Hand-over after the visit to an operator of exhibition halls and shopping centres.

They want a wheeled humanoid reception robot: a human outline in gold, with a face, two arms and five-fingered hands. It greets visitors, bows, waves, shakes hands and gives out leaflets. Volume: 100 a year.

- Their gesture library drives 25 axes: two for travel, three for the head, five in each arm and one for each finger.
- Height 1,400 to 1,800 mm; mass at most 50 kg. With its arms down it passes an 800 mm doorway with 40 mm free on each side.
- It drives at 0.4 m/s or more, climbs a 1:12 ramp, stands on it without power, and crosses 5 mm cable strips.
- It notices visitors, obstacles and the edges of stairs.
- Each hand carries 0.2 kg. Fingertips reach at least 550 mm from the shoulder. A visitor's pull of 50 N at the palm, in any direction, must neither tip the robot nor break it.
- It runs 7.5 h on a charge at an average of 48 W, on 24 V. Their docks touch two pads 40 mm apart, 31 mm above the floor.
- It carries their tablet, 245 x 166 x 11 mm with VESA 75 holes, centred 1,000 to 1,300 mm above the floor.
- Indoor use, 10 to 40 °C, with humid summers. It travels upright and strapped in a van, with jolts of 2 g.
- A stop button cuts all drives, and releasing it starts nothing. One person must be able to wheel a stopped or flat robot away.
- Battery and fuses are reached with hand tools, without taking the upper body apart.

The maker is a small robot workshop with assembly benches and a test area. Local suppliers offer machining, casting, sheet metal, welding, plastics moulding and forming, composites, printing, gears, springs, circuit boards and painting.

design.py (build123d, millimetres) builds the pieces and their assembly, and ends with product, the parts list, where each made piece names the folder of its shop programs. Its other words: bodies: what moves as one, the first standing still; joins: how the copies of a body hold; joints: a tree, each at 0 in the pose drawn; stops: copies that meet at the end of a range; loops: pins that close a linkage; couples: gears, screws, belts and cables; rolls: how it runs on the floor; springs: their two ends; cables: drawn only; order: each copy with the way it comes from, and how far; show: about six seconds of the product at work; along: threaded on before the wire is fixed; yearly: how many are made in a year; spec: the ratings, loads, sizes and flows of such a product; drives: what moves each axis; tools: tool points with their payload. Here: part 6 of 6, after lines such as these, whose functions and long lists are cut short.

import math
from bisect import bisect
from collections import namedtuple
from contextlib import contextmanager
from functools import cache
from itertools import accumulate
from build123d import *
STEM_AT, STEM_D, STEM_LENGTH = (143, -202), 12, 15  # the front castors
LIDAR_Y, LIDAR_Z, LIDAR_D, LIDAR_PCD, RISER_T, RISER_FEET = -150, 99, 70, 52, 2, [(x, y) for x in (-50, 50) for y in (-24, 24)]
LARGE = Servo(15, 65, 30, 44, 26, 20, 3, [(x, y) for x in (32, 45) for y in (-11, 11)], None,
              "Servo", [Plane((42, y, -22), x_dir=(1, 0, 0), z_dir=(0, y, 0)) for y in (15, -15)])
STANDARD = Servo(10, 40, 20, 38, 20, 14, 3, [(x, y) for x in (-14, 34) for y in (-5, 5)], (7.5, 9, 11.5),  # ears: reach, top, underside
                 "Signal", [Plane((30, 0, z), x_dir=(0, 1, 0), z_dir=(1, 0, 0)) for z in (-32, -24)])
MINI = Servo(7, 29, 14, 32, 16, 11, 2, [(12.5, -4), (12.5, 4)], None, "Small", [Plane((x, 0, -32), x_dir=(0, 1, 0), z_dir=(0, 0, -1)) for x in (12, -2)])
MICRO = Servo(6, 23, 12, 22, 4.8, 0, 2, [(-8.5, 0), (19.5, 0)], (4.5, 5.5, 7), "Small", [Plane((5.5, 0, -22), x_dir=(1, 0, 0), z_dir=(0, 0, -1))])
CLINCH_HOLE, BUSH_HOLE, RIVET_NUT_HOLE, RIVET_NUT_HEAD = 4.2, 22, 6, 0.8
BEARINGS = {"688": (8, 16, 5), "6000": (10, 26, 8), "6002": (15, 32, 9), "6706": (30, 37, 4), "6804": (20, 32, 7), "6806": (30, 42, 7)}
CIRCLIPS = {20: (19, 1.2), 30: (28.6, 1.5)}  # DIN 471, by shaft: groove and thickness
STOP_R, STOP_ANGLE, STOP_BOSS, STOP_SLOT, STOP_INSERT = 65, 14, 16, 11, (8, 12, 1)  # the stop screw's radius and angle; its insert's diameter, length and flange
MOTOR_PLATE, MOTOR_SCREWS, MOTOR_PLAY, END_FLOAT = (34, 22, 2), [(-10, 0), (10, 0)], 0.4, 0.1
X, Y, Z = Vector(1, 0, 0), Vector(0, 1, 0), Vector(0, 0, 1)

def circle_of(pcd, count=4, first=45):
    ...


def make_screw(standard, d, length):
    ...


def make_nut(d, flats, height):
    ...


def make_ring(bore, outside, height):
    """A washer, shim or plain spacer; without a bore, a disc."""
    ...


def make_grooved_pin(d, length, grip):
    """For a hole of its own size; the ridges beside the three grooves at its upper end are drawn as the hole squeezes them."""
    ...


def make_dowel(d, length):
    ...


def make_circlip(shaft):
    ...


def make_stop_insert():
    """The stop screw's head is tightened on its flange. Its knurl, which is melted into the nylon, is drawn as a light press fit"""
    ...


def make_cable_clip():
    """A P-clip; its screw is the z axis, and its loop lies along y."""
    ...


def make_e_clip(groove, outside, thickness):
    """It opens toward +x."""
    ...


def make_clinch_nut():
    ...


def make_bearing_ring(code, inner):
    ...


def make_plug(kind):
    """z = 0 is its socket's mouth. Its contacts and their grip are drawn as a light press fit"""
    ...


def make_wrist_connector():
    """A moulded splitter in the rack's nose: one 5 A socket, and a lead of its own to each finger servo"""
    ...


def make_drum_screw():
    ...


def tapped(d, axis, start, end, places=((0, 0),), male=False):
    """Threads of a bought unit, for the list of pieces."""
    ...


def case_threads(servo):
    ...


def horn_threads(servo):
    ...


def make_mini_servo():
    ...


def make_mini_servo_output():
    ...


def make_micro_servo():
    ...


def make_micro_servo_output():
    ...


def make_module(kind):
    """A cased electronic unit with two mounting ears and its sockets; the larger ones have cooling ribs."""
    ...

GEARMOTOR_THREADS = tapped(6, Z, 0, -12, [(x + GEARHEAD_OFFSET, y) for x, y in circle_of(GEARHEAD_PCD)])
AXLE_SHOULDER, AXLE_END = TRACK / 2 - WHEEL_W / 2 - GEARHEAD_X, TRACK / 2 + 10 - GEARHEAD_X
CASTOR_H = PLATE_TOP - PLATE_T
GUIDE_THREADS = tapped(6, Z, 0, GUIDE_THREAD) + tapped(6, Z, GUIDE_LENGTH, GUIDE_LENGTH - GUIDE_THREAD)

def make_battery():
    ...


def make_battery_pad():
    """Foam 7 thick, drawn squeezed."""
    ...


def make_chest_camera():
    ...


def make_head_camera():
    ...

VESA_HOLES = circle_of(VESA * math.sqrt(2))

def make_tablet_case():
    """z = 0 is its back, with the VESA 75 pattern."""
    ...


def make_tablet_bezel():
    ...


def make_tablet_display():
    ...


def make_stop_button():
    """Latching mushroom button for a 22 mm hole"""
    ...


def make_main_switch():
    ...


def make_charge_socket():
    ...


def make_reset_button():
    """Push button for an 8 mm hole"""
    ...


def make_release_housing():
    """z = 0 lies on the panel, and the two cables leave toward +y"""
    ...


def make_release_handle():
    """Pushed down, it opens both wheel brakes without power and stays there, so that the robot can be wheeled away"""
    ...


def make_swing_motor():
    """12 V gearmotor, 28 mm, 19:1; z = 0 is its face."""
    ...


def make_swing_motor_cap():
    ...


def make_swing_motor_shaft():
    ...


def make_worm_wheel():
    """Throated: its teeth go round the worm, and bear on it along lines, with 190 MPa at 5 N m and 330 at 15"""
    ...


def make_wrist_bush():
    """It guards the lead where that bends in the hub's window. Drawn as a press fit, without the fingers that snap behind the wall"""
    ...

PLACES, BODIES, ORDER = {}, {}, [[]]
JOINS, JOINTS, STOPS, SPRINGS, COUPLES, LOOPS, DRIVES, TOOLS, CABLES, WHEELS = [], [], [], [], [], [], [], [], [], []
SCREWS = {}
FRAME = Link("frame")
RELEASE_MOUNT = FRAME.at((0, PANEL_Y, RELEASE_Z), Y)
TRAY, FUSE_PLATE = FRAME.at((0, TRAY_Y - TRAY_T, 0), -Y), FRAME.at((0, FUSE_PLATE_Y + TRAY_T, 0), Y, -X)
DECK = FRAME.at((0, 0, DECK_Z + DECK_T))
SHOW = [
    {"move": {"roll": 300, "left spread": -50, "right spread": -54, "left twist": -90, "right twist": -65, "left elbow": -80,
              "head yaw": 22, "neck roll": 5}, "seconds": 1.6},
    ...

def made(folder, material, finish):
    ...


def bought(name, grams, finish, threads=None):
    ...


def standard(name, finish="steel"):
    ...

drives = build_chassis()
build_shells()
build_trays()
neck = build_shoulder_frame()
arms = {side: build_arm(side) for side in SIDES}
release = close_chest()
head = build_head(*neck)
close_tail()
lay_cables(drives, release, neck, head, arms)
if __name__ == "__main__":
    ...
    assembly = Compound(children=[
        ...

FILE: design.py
        *[place * make_bearing_ring("6804", False) for place in PLACES["Bearing 6804 outer ring"]],  # Bearing 6804 outer ring
        *[place * make_bearing_ring("6804", True) for place in PLACES["Bearing 6804 inner ring"]],  # Bearing 6804 inner ring
        *[place * make_module("Swing driver") for place in PLACES["Swing driver"]],  # Swing driver
        *[place * make_plug("Small") for place in PLACES["Small plug"]],  # Small plug
        *[place * make_cable_clip() for place in PLACES["Cable clip"]],  # Cable clip
        *[place * make_dowel(3, 12) for place in PLACES["Dowel 3x12"]],  # Dowel 3x12
        *[place * make_bearing_ring("6000", False) for place in PLACES["Bearing 6000 outer ring"]],  # Bearing 6000 outer ring
        *[place * make_bearing_ring("6000", True) for place in PLACES["Bearing 6000 inner ring"]],  # Bearing 6000 inner ring
        *[place * make_swing_motor() for place in PLACES["Swing motor"]],  # Swing motor
        *[place * make_swing_motor_cap() for place in PLACES["Swing motor cap"]],  # Swing motor cap
        *[place * make_swing_motor_shaft() for place in PLACES["Swing motor shaft"]],  # Swing motor shaft
        *[place * make_worm_wheel() for place in PLACES["Worm wheel"]],  # Worm wheel
        *[place * make_dowel(5, 16) for place in PLACES["Dowel 5x16"]],  # Dowel 5x16
        *[place * make_bearing_ring("6002", False) for place in PLACES["Bearing 6002 outer ring"]],  # Bearing 6002 outer ring
        *[place * make_bearing_ring("6002", True) for place in PLACES["Bearing 6002 inner ring"]],  # Bearing 6002 inner ring
        *[place * make_grooved_pin(4, 20, 2.4) for place in PLACES["Grooved pin 4x20"]],  # Grooved pin 4x20
        *[place * make_e_clip(12, 23, 1.3) for place in PLACES["E-clip 12"]],  # E-clip 12
        *[place * make_ring(0, 6, 3) for place in PLACES["Magnet"]],  # Magnet
        *[place * make_bearing_ring("6806", False) for place in PLACES["Bearing 6806 outer ring"]],  # Bearing 6806 outer ring
        *[place * make_bearing_ring("6806", True) for place in PLACES["Bearing 6806 inner ring"]],  # Bearing 6806 inner ring
        *[place * make_circlip(30) for place in PLACES["Circlip 30"]],  # Circlip 30
        *[place * make_dowel(3, 8) for place in PLACES["Dowel 3x8"]],  # Dowel 3x8
        *[place * make_clinch_nut() for place in PLACES["Clinch nut"]],  # Clinch nut
        *[place * make_stop_insert() for place in PLACES["Stop insert"]],  # Stop insert
        *[place * make_grooved_pin(2.5, 16, 3.5) for place in PLACES["Grooved pin 2.5x16"]],  # Grooved pin 2.5x16
        *[place * make_micro_servo() for place in PLACES["Micro servo"]],  # Micro servo
        *[place * make_micro_servo_output() for place in PLACES["Micro servo output"]],  # Micro servo output
        *[place * make_mini_servo() for place in PLACES["Mini servo"]],  # Mini servo
        *[place * make_mini_servo_output() for place in PLACES["Mini servo output"]],  # Mini servo output
        *[place * make_module("Hand regulator") for place in PLACES["Hand regulator"]],  # Hand regulator
        *[place * make_circlip(20) for place in PLACES["Circlip 20"]],  # Circlip 20
        *[place * make_wrist_bush() for place in PLACES["Wrist bush"]],  # Wrist bush
        *[place * make_wrist_connector() for place in PLACES["Wrist connector"]],  # Wrist connector
        PLACES["Chest camera"][0] * make_chest_camera(),  # Chest camera-1
        PLACES["Microphone"][0] * make_ring(0, 6, 5),  # Microphone-1
        PLACES["Tablet case"][0] * make_tablet_case(),  # Tablet case-1
        PLACES["Tablet bezel"][0] * make_tablet_bezel(),  # Tablet bezel-1
        PLACES["Tablet display"][0] * make_tablet_display(),  # Tablet display-1
        PLACES["Stop button"][0] * make_stop_button(),  # Stop button-1
        PLACES["Stop button nut"][0] * make_nut(22, 27, 5),  # Stop button nut-1
        PLACES["Charge socket"][0] * make_charge_socket(),  # Charge socket-1
        PLACES["Charge socket nut"][0] * make_nut(8, 13, 4),  # Charge socket nut-1
        PLACES["Reset button"][0] * make_reset_button(),  # Reset button-1
        PLACES["Reset button nut"][0] * make_nut(8, 13, 4),  # Reset button nut-1
        PLACES["Release housing"][0] * make_release_housing(),  # Release housing-1
        PLACES["Release handle"][0] * make_release_handle(),  # Release handle-1
        PLACES["Main switch"][0] * make_main_switch(),  # Main switch-1
        PLACES["Head camera"][0] * make_head_camera(),  # Head camera-1
        PLACES["Battery"][0] * make_battery(),  # Battery-1
        PLACES["Battery pad"][0] * make_battery_pad(),  # Battery pad-1
        PLACES["Battery plug"][0] * make_plug("Battery"),  # Battery plug-1
        *[place * make_screw("ISO4026", 3, 4) for place in PLACES["Set screw M3x4"]],  # Set screw M3x4
        *[place * make_drum_screw() for place in PLACES["Drum screw"]],  # Drum screw
        *[place * make_screw("ISO4762", 2, 6) for place in PLACES["Cap screw M2x6"]],  # Cap screw M2x6
        *[place * make_screw("ISO4762", 2, 8) for place in PLACES["Cap screw M2x8"]],  # Cap screw M2x8
        *[place * make_screw("ISO4762", 3, 5) for place in PLACES["Cap screw M3x5"]],  # Cap screw M3x5
        *[place * make_screw("ISO4762", 3, 6) for place in PLACES["Cap screw M3x6"]],  # Cap screw M3x6
        *[place * make_screw("ISO4762", 3, 10) for place in PLACES["Cap screw M3x10"]],  # Cap screw M3x10
        *[place * make_screw("ISO4762", 3, 12) for place in PLACES["Cap screw M3x12"]],  # Cap screw M3x12
        *[place * make_screw("ISO4762", 4, 6) for place in PLACES["Cap screw M4x6"]],  # Cap screw M4x6
        *[place * make_screw("ISO4762", 4, 12) for place in PLACES["Cap screw M4x12"]],  # Cap screw M4x12
        *[place * make_screw("ISO4762", 5, 55) for place in PLACES["Cap screw M5x55"]],  # Cap screw M5x55
        PLACES["Cap screw M5x60"][0] * make_screw("ISO4762", 5, 60),  # Cap screw M5x60-1
        *[place * make_screw("ISO4762", 6, 12) for place in PLACES["Cap screw M6x12"]],  # Cap screw M6x12
        *[place * make_screw("ISO4762", 6, 20) for place in PLACES["Cap screw M6x20"]],  # Cap screw M6x20
        *[place * make_screw("ISO4762", 6, 85) for place in PLACES["Cap screw M6x85"]],  # Cap screw M6x85
        *[place * make_screw("ISO7380", 3, 6) for place in PLACES["Button screw M3x6"]],  # Button screw M3x6
        *[place * make_screw("ISO7380", 3, 8) for place in PLACES["Button screw M3x8"]],  # Button screw M3x8
        *[place * make_screw("ISO7380", 3, 10) for place in PLACES["Button screw M3x10"]],  # Button screw M3x10
        *[place * make_screw("ISO7380", 3, 12) for place in PLACES["Button screw M3x12"]],  # Button screw M3x12
        *[place * make_screw("ISO7380", 3, 16) for place in PLACES["Button screw M3x16"]],  # Button screw M3x16
        *[place * make_screw("ISO7380", 4, 6) for place in PLACES["Button screw M4x6"]],  # Button screw M4x6
        *[place * make_screw("ISO7380", 4, 8) for place in PLACES["Button screw M4x8"]],  # Button screw M4x8
        *[place * make_screw("ISO7380", 4, 10) for place in PLACES["Button screw M4x10"]],  # Button screw M4x10
        *[place * make_screw("ISO7380", 4, 12) for place in PLACES["Button screw M4x12"]],  # Button screw M4x12
        *[place * make_screw("ISO7380", 4, 16) for place in PLACES["Button screw M4x16"]],  # Button screw M4x16
        *[place * make_screw("ISO7380", 5, 8) for place in PLACES["Button screw M5x8"]],  # Button screw M5x8
        *[place * make_screw("ISO7380", 5, 10) for place in PLACES["Button screw M5x10"]],  # Button screw M5x10
        *[place * make_screw("ISO7380", 5, 16) for place in PLACES["Button screw M5x16"]],  # Button screw M5x16
        *[place * make_screw("ISO7380", 6, 12) for place in PLACES["Button screw M6x12"]],  # Button screw M6x12
        *[place * make_screw("ISO7380", 6, 16) for place in PLACES["Button screw M6x16"]],  # Button screw M6x16
        *[place * make_screw("TAPPING", 2.2, 6.5) for place in PLACES["Tapping screw 2.2x6.5"]],  # Tapping screw 2.2x6.5
        *[place * make_screw("TAPPING", 2.2, 9.5) for place in PLACES["Tapping screw 2.2x9.5"]],  # Tapping screw 2.2x9.5
        *[place * make_screw("TAPPING", 2.9, 9.5) for place in PLACES["Tapping screw 2.9x9.5"]],  # Tapping screw 2.9x9.5
        *[place * make_screw("TAPPING", 2.9, 13) for place in PLACES["Tapping screw 2.9x13"]],  # Tapping screw 2.9x13
        *[place * make_screw("TAPPING", 2.9, 16) for place in PLACES["Tapping screw 2.9x16"]],  # Tapping screw 2.9x16
        *[place * make_screw("TAPPING", 3.5, 13) for place in PLACES["Tapping screw 3.5x13"]],  # Tapping screw 3.5x13
        *[place * make_screw("TAPPING", 3.5, 16) for place in PLACES["Tapping screw 3.5x16"]],  # Tapping screw 3.5x16
    ])

GOLD, SILVER, WHITE, BLACK, ZINC = "#cdb254 paint", "#c6cbd0 paint", "white plastic", "black plastic", "zinc steel"
STEEL, ALUMINIUM, TURNING_STEEL = "mild steel S235", "aluminium 6061-T6", "free-cutting steel 11SMnPb30"
SERVOS = {"Large": ("bus servo 12 V, 6 N m stall, 65 x 30 x 48, magnetic encoder", LARGE, 165, 12),
          "Standard": ("bus servo 12 V, 3.4 N m stall, 40 x 20 x 38", STANDARD, 58, 5),
          "Mini": ("bus servo 7.4 V, 1.5 N m stall, 29 x 14 x 32", MINI, 28, 3),
          "Micro": ("micro bus servo 7.4 V, multi-turn, 0.3 N m stall, 23 x 12 x 22", MICRO, 13, 1)}
WHEEL_MOTOR = "brushless motor 24 V 60 W with 50:1 spur gearhead, 80 mm flange, Hall encoder, power-off brake 24 V 0.06 N m with hand release"
SWING_MOTOR = "DC motor 12 V 12 W, 28 mm, with 19:1 gearhead"
CASTOR, TABLET_NAME = "swivel castor 35 mm, 30 kg, plate 44 x 44", "touch tablet 9.6 inch, 12 V 8 W, VESA 75"
FRONT_CASTOR = "swivel castor 35 mm, 30 kg, stem M12 x 15"
RELEASE = "panel-mount control lever for two Bowden cables, with a detent at each end and a cut-out switch"
PLUG_NAMES = {"Battery": ("XT60 plug, 60 A", 7), "Power": ("keyed plug, 30 A, with signal pins", 3), "Servo": ("keyed plug, 15 A, with signal pins", 1.5),
              "Signal": ("keyed plug, 2 mm pitch, 5 A", 0.6), "Small": ("keyed plug, 1.5 mm pitch, 3 A", 0.2)}

PIECES = {
    "Chassis plate": made("chassis_plate", STEEL, "black paint"),
    "Motor bracket": made("motor_bracket", STEEL, ZINC),
    "Drive shoe": made("drive_shoe", STEEL, ZINC),
    "Wheel spring": made("wheel_spring", "spring steel", "steel"),
    "Battery strap": made("battery_strap", STEEL, ZINC),
    "Battery door": made("battery_door", STEEL, ZINC),
    "Hatch": made("hatch", "ABS", GOLD),
    "Lidar riser": made("lidar_riser", STEEL, "black paint"),
    "Contact block": made("contact_block", "PA12", BLACK),
    "Charging contact": made("charging_contact", "brass C260", "nickel"),
    "Deck post": made("deck_post", TURNING_STEEL, ZINC),
    "Deck": made("deck", STEEL, "black paint"),
    "Controller board": made("controller_board", "FR4", "green"),
    "Lamp board": made("lamp_board", "FR4", "white"),
    "Column foot": made("column_foot", STEEL, "black paint"),
    "Column": made("column", STEEL, "black paint"),
    "Skirt": made("skirt", "PA6", GOLD),
    "Nut plate": made("nut_plate", STEEL, ZINC),
    "Slot border": made("slot_border", "ABS", WHITE),
    "Sonar bezel": made("sonar_bezel", "ABS", BLACK),
    "Hip shell": made("hip_shell", "PA6", GOLD),
    "Knee ring": made("knee_ring", "PA12", BLACK),
    "Waist ring": made("waist_ring", "PA12", BLACK),
    "Chest front": made("chest_front", "ABS", GOLD),
    "Chest back": made("chest_back", "ABS", GOLD),
    "Equipment tray": made("equipment_tray", STEEL, ZINC),
    "Fuse plate": made("fuse_plate", STEEL, ZINC),
    "Fuse lid": made("fuse_lid", "PA12", GOLD),
    "Speaker duct left": made("speaker_duct_left", "PA12", BLACK),
    "Speaker duct right": made("speaker_duct_right", "PA12", BLACK),
    "Frame spacer": made("frame_spacer", ALUMINIUM, "aluminium"),
    "Front shoulder plate": made("front_shoulder_plate", ALUMINIUM, "aluminium"),
    "Back shoulder plate": made("back_shoulder_plate", ALUMINIUM, "aluminium"),
    "Shoulder block left": made("shoulder_block_left", "PA12", WHITE),
    "Shoulder block right": made("shoulder_block_right", "PA12", WHITE),
    "Tablet bracket": made("tablet_bracket", "PA12", BLACK),
    "Switch panel": made("switch_panel", "PA12", BLACK),
    "Neck yoke": made("neck_yoke", "PA12", "#77747e plastic"),
    "Neck shroud": made("neck_shroud", "PA12", "#ddd0f4 plastic"),
    "Neck crank": made("neck_crank", "PA12", WHITE),
    "Neck rod": made("neck_rod", "PA12", WHITE),
    "Pitch pin": made("pitch_pin", "stainless steel 303", "stainless steel"),
    "Pitch block": made("pitch_block", "PA12", WHITE),
    "Roll fork": made("roll_fork", "PA12", WHITE),
    "Yaw cap": made("yaw_cap", "PA12", WHITE),
    "Head frame": made("head_frame", "PA12", WHITE),
    "Face mask": made("face_mask", "PA12", GOLD),
    "Skull": made("skull", "PA12", GOLD),
    "Eye lens left": made("eye_lens_left", "resin", "#1c1a5a plastic"),
    "Eye lens right": made("eye_lens_right", "resin", "#1c1a5a plastic"),
    "Light ring": made("light_ring", "resin", "#3f8cf0 plastic"),
    "Light dome": made("light_dome", "resin", WHITE),
    "Spread pin": made("spread_pin", "stainless steel 303", "stainless steel"),
    "Sector": made("sector", ALUMINIUM, "aluminium"),
    "Pinion": made("pinion", TURNING_STEEL, "steel"),
    "Pinion guard": made("pinion_guard", "PA12", WHITE),
    "Carrier left": made("carrier_left", "PA12", WHITE),
    "Carrier right": made("carrier_right", "PA12", WHITE),
    "Carrier cover left": made("carrier_cover_left", "PA12", WHITE),
    "Carrier cover right": made("carrier_cover_right", "PA12", WHITE),
    "Motor plate": made("motor_plate", STEEL, ZINC),
    "Worm": made("worm", "steel C45", "steel"),
    "Swing shaft": made("swing_shaft", "stainless steel 303", "stainless steel"),
    "Shoulder core": made("shoulder_core", "PA12", WHITE),
    "Shoulder shell a": made("shoulder_shell_a", "PA12", SILVER),
    "Shoulder shell b": made("shoulder_shell_b", "PA12", SILVER),
    "Twist sleeve": made("twist_sleeve", ALUMINIUM, "aluminium"),
    "Twist hub": made("twist_hub", ALUMINIUM, "aluminium"),
    "Spar": made("spar", "aluminium 5052-H32", "aluminium"),
    "Upper arm cover a": made("upper_arm_cover_a", "PA12", GOLD),
    "Upper arm cover b": made("upper_arm_cover_b", "PA12", GOLD),
    "Elbow drum left": made("elbow_drum_left", "PA12", SILVER),
    "Elbow drum right": made("elbow_drum_right", "PA12", SILVER),
    "Elbow fork": made("elbow_fork", "PA12", SILVER),
    "Idler stub": made("idler_stub", "stainless steel 303", "stainless steel"),
    "Idler cap": made("idler_cap", "PA12", SILVER),
    "Forearm cover": made("forearm_cover", "PA12", GOLD),
    "Wrist frame": made("wrist_frame", "PA12", WHITE),
    "Wrist sleeve": made("wrist_sleeve", ALUMINIUM, "aluminium"),
    "Wrist hub": made("wrist_hub", ALUMINIUM, "aluminium"),
    "Cuff": made("cuff", "PA12", GOLD),
    "Palm left": made("palm_left", "PA12", SILVER),
    "Palm right": made("palm_right", "PA12", SILVER),
    "Palm cover left": made("palm_cover_left", "PA12", SILVER),
    "Palm cover right": made("palm_cover_right", "PA12", SILVER),
    "Proximal phalanx": made("proximal_phalanx", "PA12", SILVER),
    "Middle phalanx": made("middle_phalanx", "PA12", SILVER),
    "Fingertip": made("fingertip", "PA12", SILVER),
    "Finger drum": made("finger_drum", ALUMINIUM, "aluminium"),
    "Wheel motor": bought(WHEEL_MOTOR, 2640, "#2a3f8f paint", GEARMOTOR_THREADS),
    "Wheel motor shaft": bought(WHEEL_MOTOR, 110, "steel", tapped(6, Z, AXLE_END - 0.5, AXLE_END - 15)),
    "Wheel brake lever": bought(WHEEL_MOTOR, 4, ZINC),
    "Guide post": bought("hardened linear shaft 12 g6 x 75, both ends tapped M6", 60, "steel", GUIDE_THREADS),
    "Linear bushing": bought("flanged linear ball bushing LMK12LUU, 12 x 21 x 57", 100, "steel"),
    "Buffer": bought("self-adhesive polyurethane washer 12 x 20 x 2", 0.5, "black rubber"),
    "Guide cap": bought("washer 6.4 x 30 x 3", 16, ZINC),
    "Drive wheel": bought("polyurethane drive wheel 152 x 32, keyed bore 15", 850, "#b5a621 rubber"),
    "Wheel washer": bought("washer DIN 440 6.6 x 22 x 2", 5, ZINC),
    "Castor plate": bought(CASTOR, 45, ZINC),
    "Castor fork": bought(CASTOR, 35, ZINC),
    "Castor wheel": bought(CASTOR, 20, "grey rubber"),
    "Front castor stem": bought(FRONT_CASTOR, 35, ZINC, tapped(STEM_D, Z, CASTOR_H + STEM_LENGTH, CASTOR_H, male=True)),
    "Front castor fork": bought(FRONT_CASTOR, 35, ZINC),
    "Front castor wheel": bought(FRONT_CASTOR, 20, "grey rubber"),
    "Front castor nut": standard("ISO4035 M12", ZINC),
    "Range sensor": bought("infrared multizone range sensor 5 V, 90 degree field, with dock beacon receiver", 8, BLACK),
    "Battery": bought("lithium iron phosphate battery 24 V 15 Ah, 30 A, with protection board and thermistor", 3700, "#27509b plastic"),
    "Lidar": bought("360 degree lidar, 12 m, 5 V 2.5 W", 190, BLACK, tapped(3, Z, 0, 7, circle_of(LIDAR_PCD))),
    "Computer": bought("fanless computer 12 V 15 W with Wi-Fi and inertial sensor", 650, "dark grey paint"),
    "Wheel driver": bought("two-channel brushless motor driver 24 V 2 x 10 A, with two brake outputs and an enable input", 320, "aluminium"),
    "Converter": bought("step-down converter, 24 V in, 12 V 20 A out, with adjustable current limit", 130, "aluminium"),
    "Relay": bought("power relay, coil 12 V 90 ohm, contact 30 V 40 A, with force-guided holding and mirror contacts", 90, BLACK),
    "Main fuse": bought("blade fuse holder with 30 A fuse", 20, BLACK),
    "Small fuse": bought("blade fuse holder with 5 A fuse", 20, BLACK),
    "Charge diode": bought("ideal diode module 40 V 10 A", 12, BLACK),
    "Hand regulator": bought("step-down regulator, 12 V in, 7.4 V 5 A out on two leads", 9, BLACK),
    "Amplifier": bought("USB sound module 12 V, with electret microphone input, echo canceller and 2 x 5 W amplifier", 30, "#1e6b3a plastic"),
    "Terminal block": bought("blade fuse block, three 30 A rails, with fuses of 2 x 10 A, 2 x 7.5 A, 5 A and 2 x 3 A", 90, "grey plastic"),
    "Swing driver": bought("serial motor driver 12 V 5 A with feedback input", 8, "#f2c418 plastic"),
    "Board spacer": bought("nylon spacer 3.2 x 6 x 6", 0.2, WHITE),
    "Sonar": bought("ultrasonic range sensor, two 16 mm transducers, 5 V", 9, "aluminium"),
    "Presence sensor": bought("infrared presence sensor 5 V with dome lens", 5, WHITE),
    "Chest camera": bought("USB camera 2 megapixel, 5 V, panel mount", 15, BLACK),
    "Head camera": bought("USB camera module 5 V, 16 x 16", 4, BLACK),
    "Microphone": bought("electret microphone 6 x 5", 0.5, BLACK),
    "Speaker": bought("loudspeaker 40 mm, 4 ohm 5 W, in a sealed box 72 x 46 x 20 with face gasket", 65, BLACK),
    "Tablet case": bought(TABLET_NAME, 330, WHITE, tapped(4, Z, 0, 7, VESA_HOLES)),
    "Tablet bezel": bought(TABLET_NAME, 60, "#1d2229 plastic"),
    "Tablet display": bought(TABLET_NAME, 190, "#18a8ec plastic"),
    "Stop button": bought("latching emergency stop switch 22 mm, two normally closed contacts, 24 V 5 A", 50, "red plastic", tapped(22, Z, 0, -14, male=True)),
    "Stop button nut": bought("panel nut M22 x 1", 4, BLACK, tapped(22, Z, 0, 5)),
    "Reset button": bought("push button switch 8 mm, normally open, 24 V 1 A", 5, "blue plastic", tapped(8, Z, 0, -8, male=True)),
    "Reset button nut": standard("ISO4035 M8x1"),
    "Release housing": bought(RELEASE, 22, BLACK),
    "Release handle": bought(RELEASE, 5, "#f2c418 plastic"),
    "Main switch": standard("SWITCH rocker", BLACK),
    "Charge socket": standard("JACK 5.5x2.1"),
    "Charge socket nut": standard("ISO4035 M8x1"),
    "Swing motor": bought(SWING_MOTOR, 140, "#f2c418 paint", tapped(3, Z, 0, -6, MOTOR_SCREWS)),
    "Swing motor cap": bought(SWING_MOTOR, 8, BLACK),
    "Swing motor shaft": bought(SWING_MOTOR, 2, "steel"),
    "Angle sensor": bought("magnetic angle sensor board 5 V, 12 bit", 4, "#1e6b3a plastic"),
    "Magnet": standard("MAGNET 6x3"),
    "Bearing 6706 outer ring": bought("ball bearing 6706 ZZ 30 x 37 x 4", 5, "steel"),
    "Bearing 6706 inner ring": bought("ball bearing 6706 ZZ 30 x 37 x 4", 3, "steel"),
    "Bearing 6806 outer ring": bought("ball bearing 6806 ZZ 30 x 42 x 7", 17, "steel"),
    "Bearing 6806 inner ring": bought("ball bearing 6806 ZZ 30 x 42 x 7", 9, "steel"),
    "Worm wheel": bought("throated worm wheel, bronze CuSn12Ni, module 1.25, 32 teeth, for a 16 mm one-start worm, bore 15, with cross hole", 115, "bronze"),
    "Pivot bush": bought("steel bush 8 x 10 x 6", 1.3, "steel"),
    **{f"Circlip {shaft}": bought(f"circlip DIN 471 {shaft} x {t}, spring steel", round(shaft ** 2 / 280, 1), "blackened steel") | {"flexible": True}
       for shaft, (_, t) in CIRCLIPS.items()},
    **{piece: standard(piece.replace("Dowel", "ISO2338")) for piece in PLACES if piece.startswith("Dowel")},
    "E-clip 7": standard("DIN6799 7"),
    "E-clip 12": standard("DIN6799 12"),
    "Grooved pin 2.5x16": bought("steel pin 2.5 x 16, one end grooved", 0.6, "steel"),
    "Grooved pin 4x16": bought("steel pin 4 x 16, one end grooved", 1.6, "steel"),
    "Grooved pin 4x20": bought("steel pin 4 x 20, one end grooved", 2, "steel"),
    "Rivet nut": bought("blind rivet nut M4, for a 6 mm hole", 1.3, ZINC, tapped(4, Z, RIVET_NUT_HEAD, -10.5)),
    "Wrist connector": bought("moulded servo bus splitter: a keyed 5 A socket to five leads of 3 x 0.14 mm2", 5, BLACK),
    "Drum screw": bought("flanged servo horn screw M2 x 5", 0.3, "blackened steel", tapped(2, Z, 0, -5, male=True)),
    "Cable clip": bought("nylon cable clamp (P-clip) 6 mm", 0.6, BLACK),
    "Battery pad": bought("self-adhesive foam pad 120 x 40 x 7", 4, "black rubber"),
    "Sleeve M5": bought("spacer sleeve 5.3 x 8 x 38", 8, ZINC),
    "Sleeve M6": bought("spacer sleeve 6.3 x 10 x 38", 14, ZINC),
    "Clinch nut": bought("self-clinching nut M3", 0.4, ZINC, tapped(3, Z, -2, 1.4)),
    "Stop insert": bought("flanged brass heat-set insert M6 x 12, for an 8 mm hole", 3, "brass", tapped(6, Z, 0, -STOP_INSERT[1])),
    "Wrist bush": bought("nylon cable bush for a 9 mm hole", 0.1, BLACK),
    "Cable bush": bought("nylon cable bush for a 22 mm hole", 1, BLACK),
    "Lock nut M5": standard("ISO7040 M5"),
    "Lock nut M6": standard("ISO7040 M6"),
    **{f"{kind} plug": bought(name, grams, WHITE) for kind, (name, grams) in PLUG_NAMES.items()},
    **{f"{size} servo": bought(name, grams, BLACK, case_threads(servo)) for size, (name, servo, grams, _) in SERVOS.items()},
    **{f"{size} servo output": bought(name, grams, "aluminium", horn_threads(servo)) for size, (name, servo, _, grams) in SERVOS.items()},
    **{f"Bearing {code} {ring} ring": standard(f"BEARING {code}") for code in BEARINGS if code not in ("6706", "6806") for ring in ("outer", "inner")},
    **{piece: standard(f"{kind} {'' if kind == 'TAPPING' else 'M'}{d}x{length}", "blackened steel") for piece, (kind, d, length) in SCREWS.items()},
}

product = {
    "name": "Wheeled humanoid reception robot",
    "yearly": 100,
    "pieces": PIECES,
    "bodies": BODIES,
    "joins": JOINS,
    "joints": JOINTS,
    "stops": STOPS,
    "springs": SPRINGS,
    "loops": LOOPS,
    "couples": COUPLES,
    "drives": DRIVES,
    "tools": TOOLS,
    "rolls": {"along": [0, -1, 0], "wheels": WHEELS},
    # Supply rails
    #   24 V: battery, 15 Ah, 30 A. Charged at 4 A from the socket on the back or the contacts under the tail, through a diode and a 5 A fuse
    #   24 V drives: 30 A fuse and 4 mm2, then the relay; 27 A with every drive at its peak
    #   12 V servos: two converters behind the relay, each limited to 20 A, with 2.5 mm2 to the fuse block. The left one feeds the left arm,
    #     neck roll and head yaw, 19 A at stall; the right one the right arm and neck pitch, 17 A
    #   Branches: for each arm 7.5 A (spread and swing, 6 A) and 10 A (twist, elbow and hand, 9 A) on 0.75 mm2; head 5 A and pitch 3 A on 0.5 mm2
    #   7.4 V hands: a regulator in each forearm, limited to 5 A, with two leads of 0.35 mm2: 1.4 A to the wrist servo's 3 A plug, and 3 A to
    #     the wrist connector's 5 A plug. From there each finger servo has its own lead, 0.6 A on 0.14 mm2; every contact takes one wire
    #   12 V logic: 5 A fuse, main switch, converter limited to 5 A, 3 A fuse in the chest; it stays on after a stop.  5 V: USB, and the boards
    # Stop circuit
    #   Output 1 of the base board, the stop button's first contact and the relay's own holding contact lie in series with its coil. Only the
    #   reset button bridges the holding contact, so a released stop starts nothing. The base board reads the mirror contact, drops all targets
    #   at a stop, and refuses output 1 if the relay has stuck. The stop button's second contact opens the wheel driver's enable input,
    #   and so does the release lever's switch, in series with it
    # Loads, each with its driver or input, and its cable
    #   2 wheel motors, 3.8 A, with Hall encoders: wheel driver on the base board's RS-485 bus; one 5 mm cable each
    #   2 wheel brakes, 0.2 A, which close without power: the wheel driver's brake outputs; one lead each. They hold 3 N m, a 1:12 ramp asks 1.4
    #     The lever on the switch panel opens both by Bowden cables, with the robot stopped, switched off or flat
    #   2 swing motors, 3 A at most, and their angle sensors: swing drivers on the chest board's servo bus; shoulder lead, twin lead and ribbon
    #   6 large servos, 3 A at stall, with their own drivers and encoders: the servo bus; shoulder and arm leads from the fuse block
    #   2 mini servos, 1.4 A, and 10 micro servos, 0.6 A: the same bus; from the forearm's regulator, the micro servos by the wrist connector
    #   3 neck servos, 2 A: the same bus; head and pitch leads from the fuse block
    #   The servo bus has 23 nodes on one wire; a tri-state buffer on the chest board drives it, 32 mA against the 13 mA of all pull-ups
    #   3 sonars, the presence sensor and 4 range sensors (floor edge, tail and dock): base board.  2 lamp boards: outputs of the chest board
    #   microphone and 2 speakers: the sound module, which has the microphone's bias, the codec and the amplifier
    #   lidar, 2 cameras, tablet, sound module and both boards: computer, by USB; tablet and sound module also have a 12 V lead. Nothing has a fan
    # Arms and neck have no brakes: without power the worms hold the swing, and the other axes sink against their servos' gears onto their stops
    "cables": CABLES,
    "order": ORDER[0],
    "show": SHOW,
    "spec": {"size": [None, None, 1605], "grams": 45000, "volts": 24, "watts": 48, "run_hours": 7.5, "mates": [["Tablet case-1", "VESA 75"]]},
}
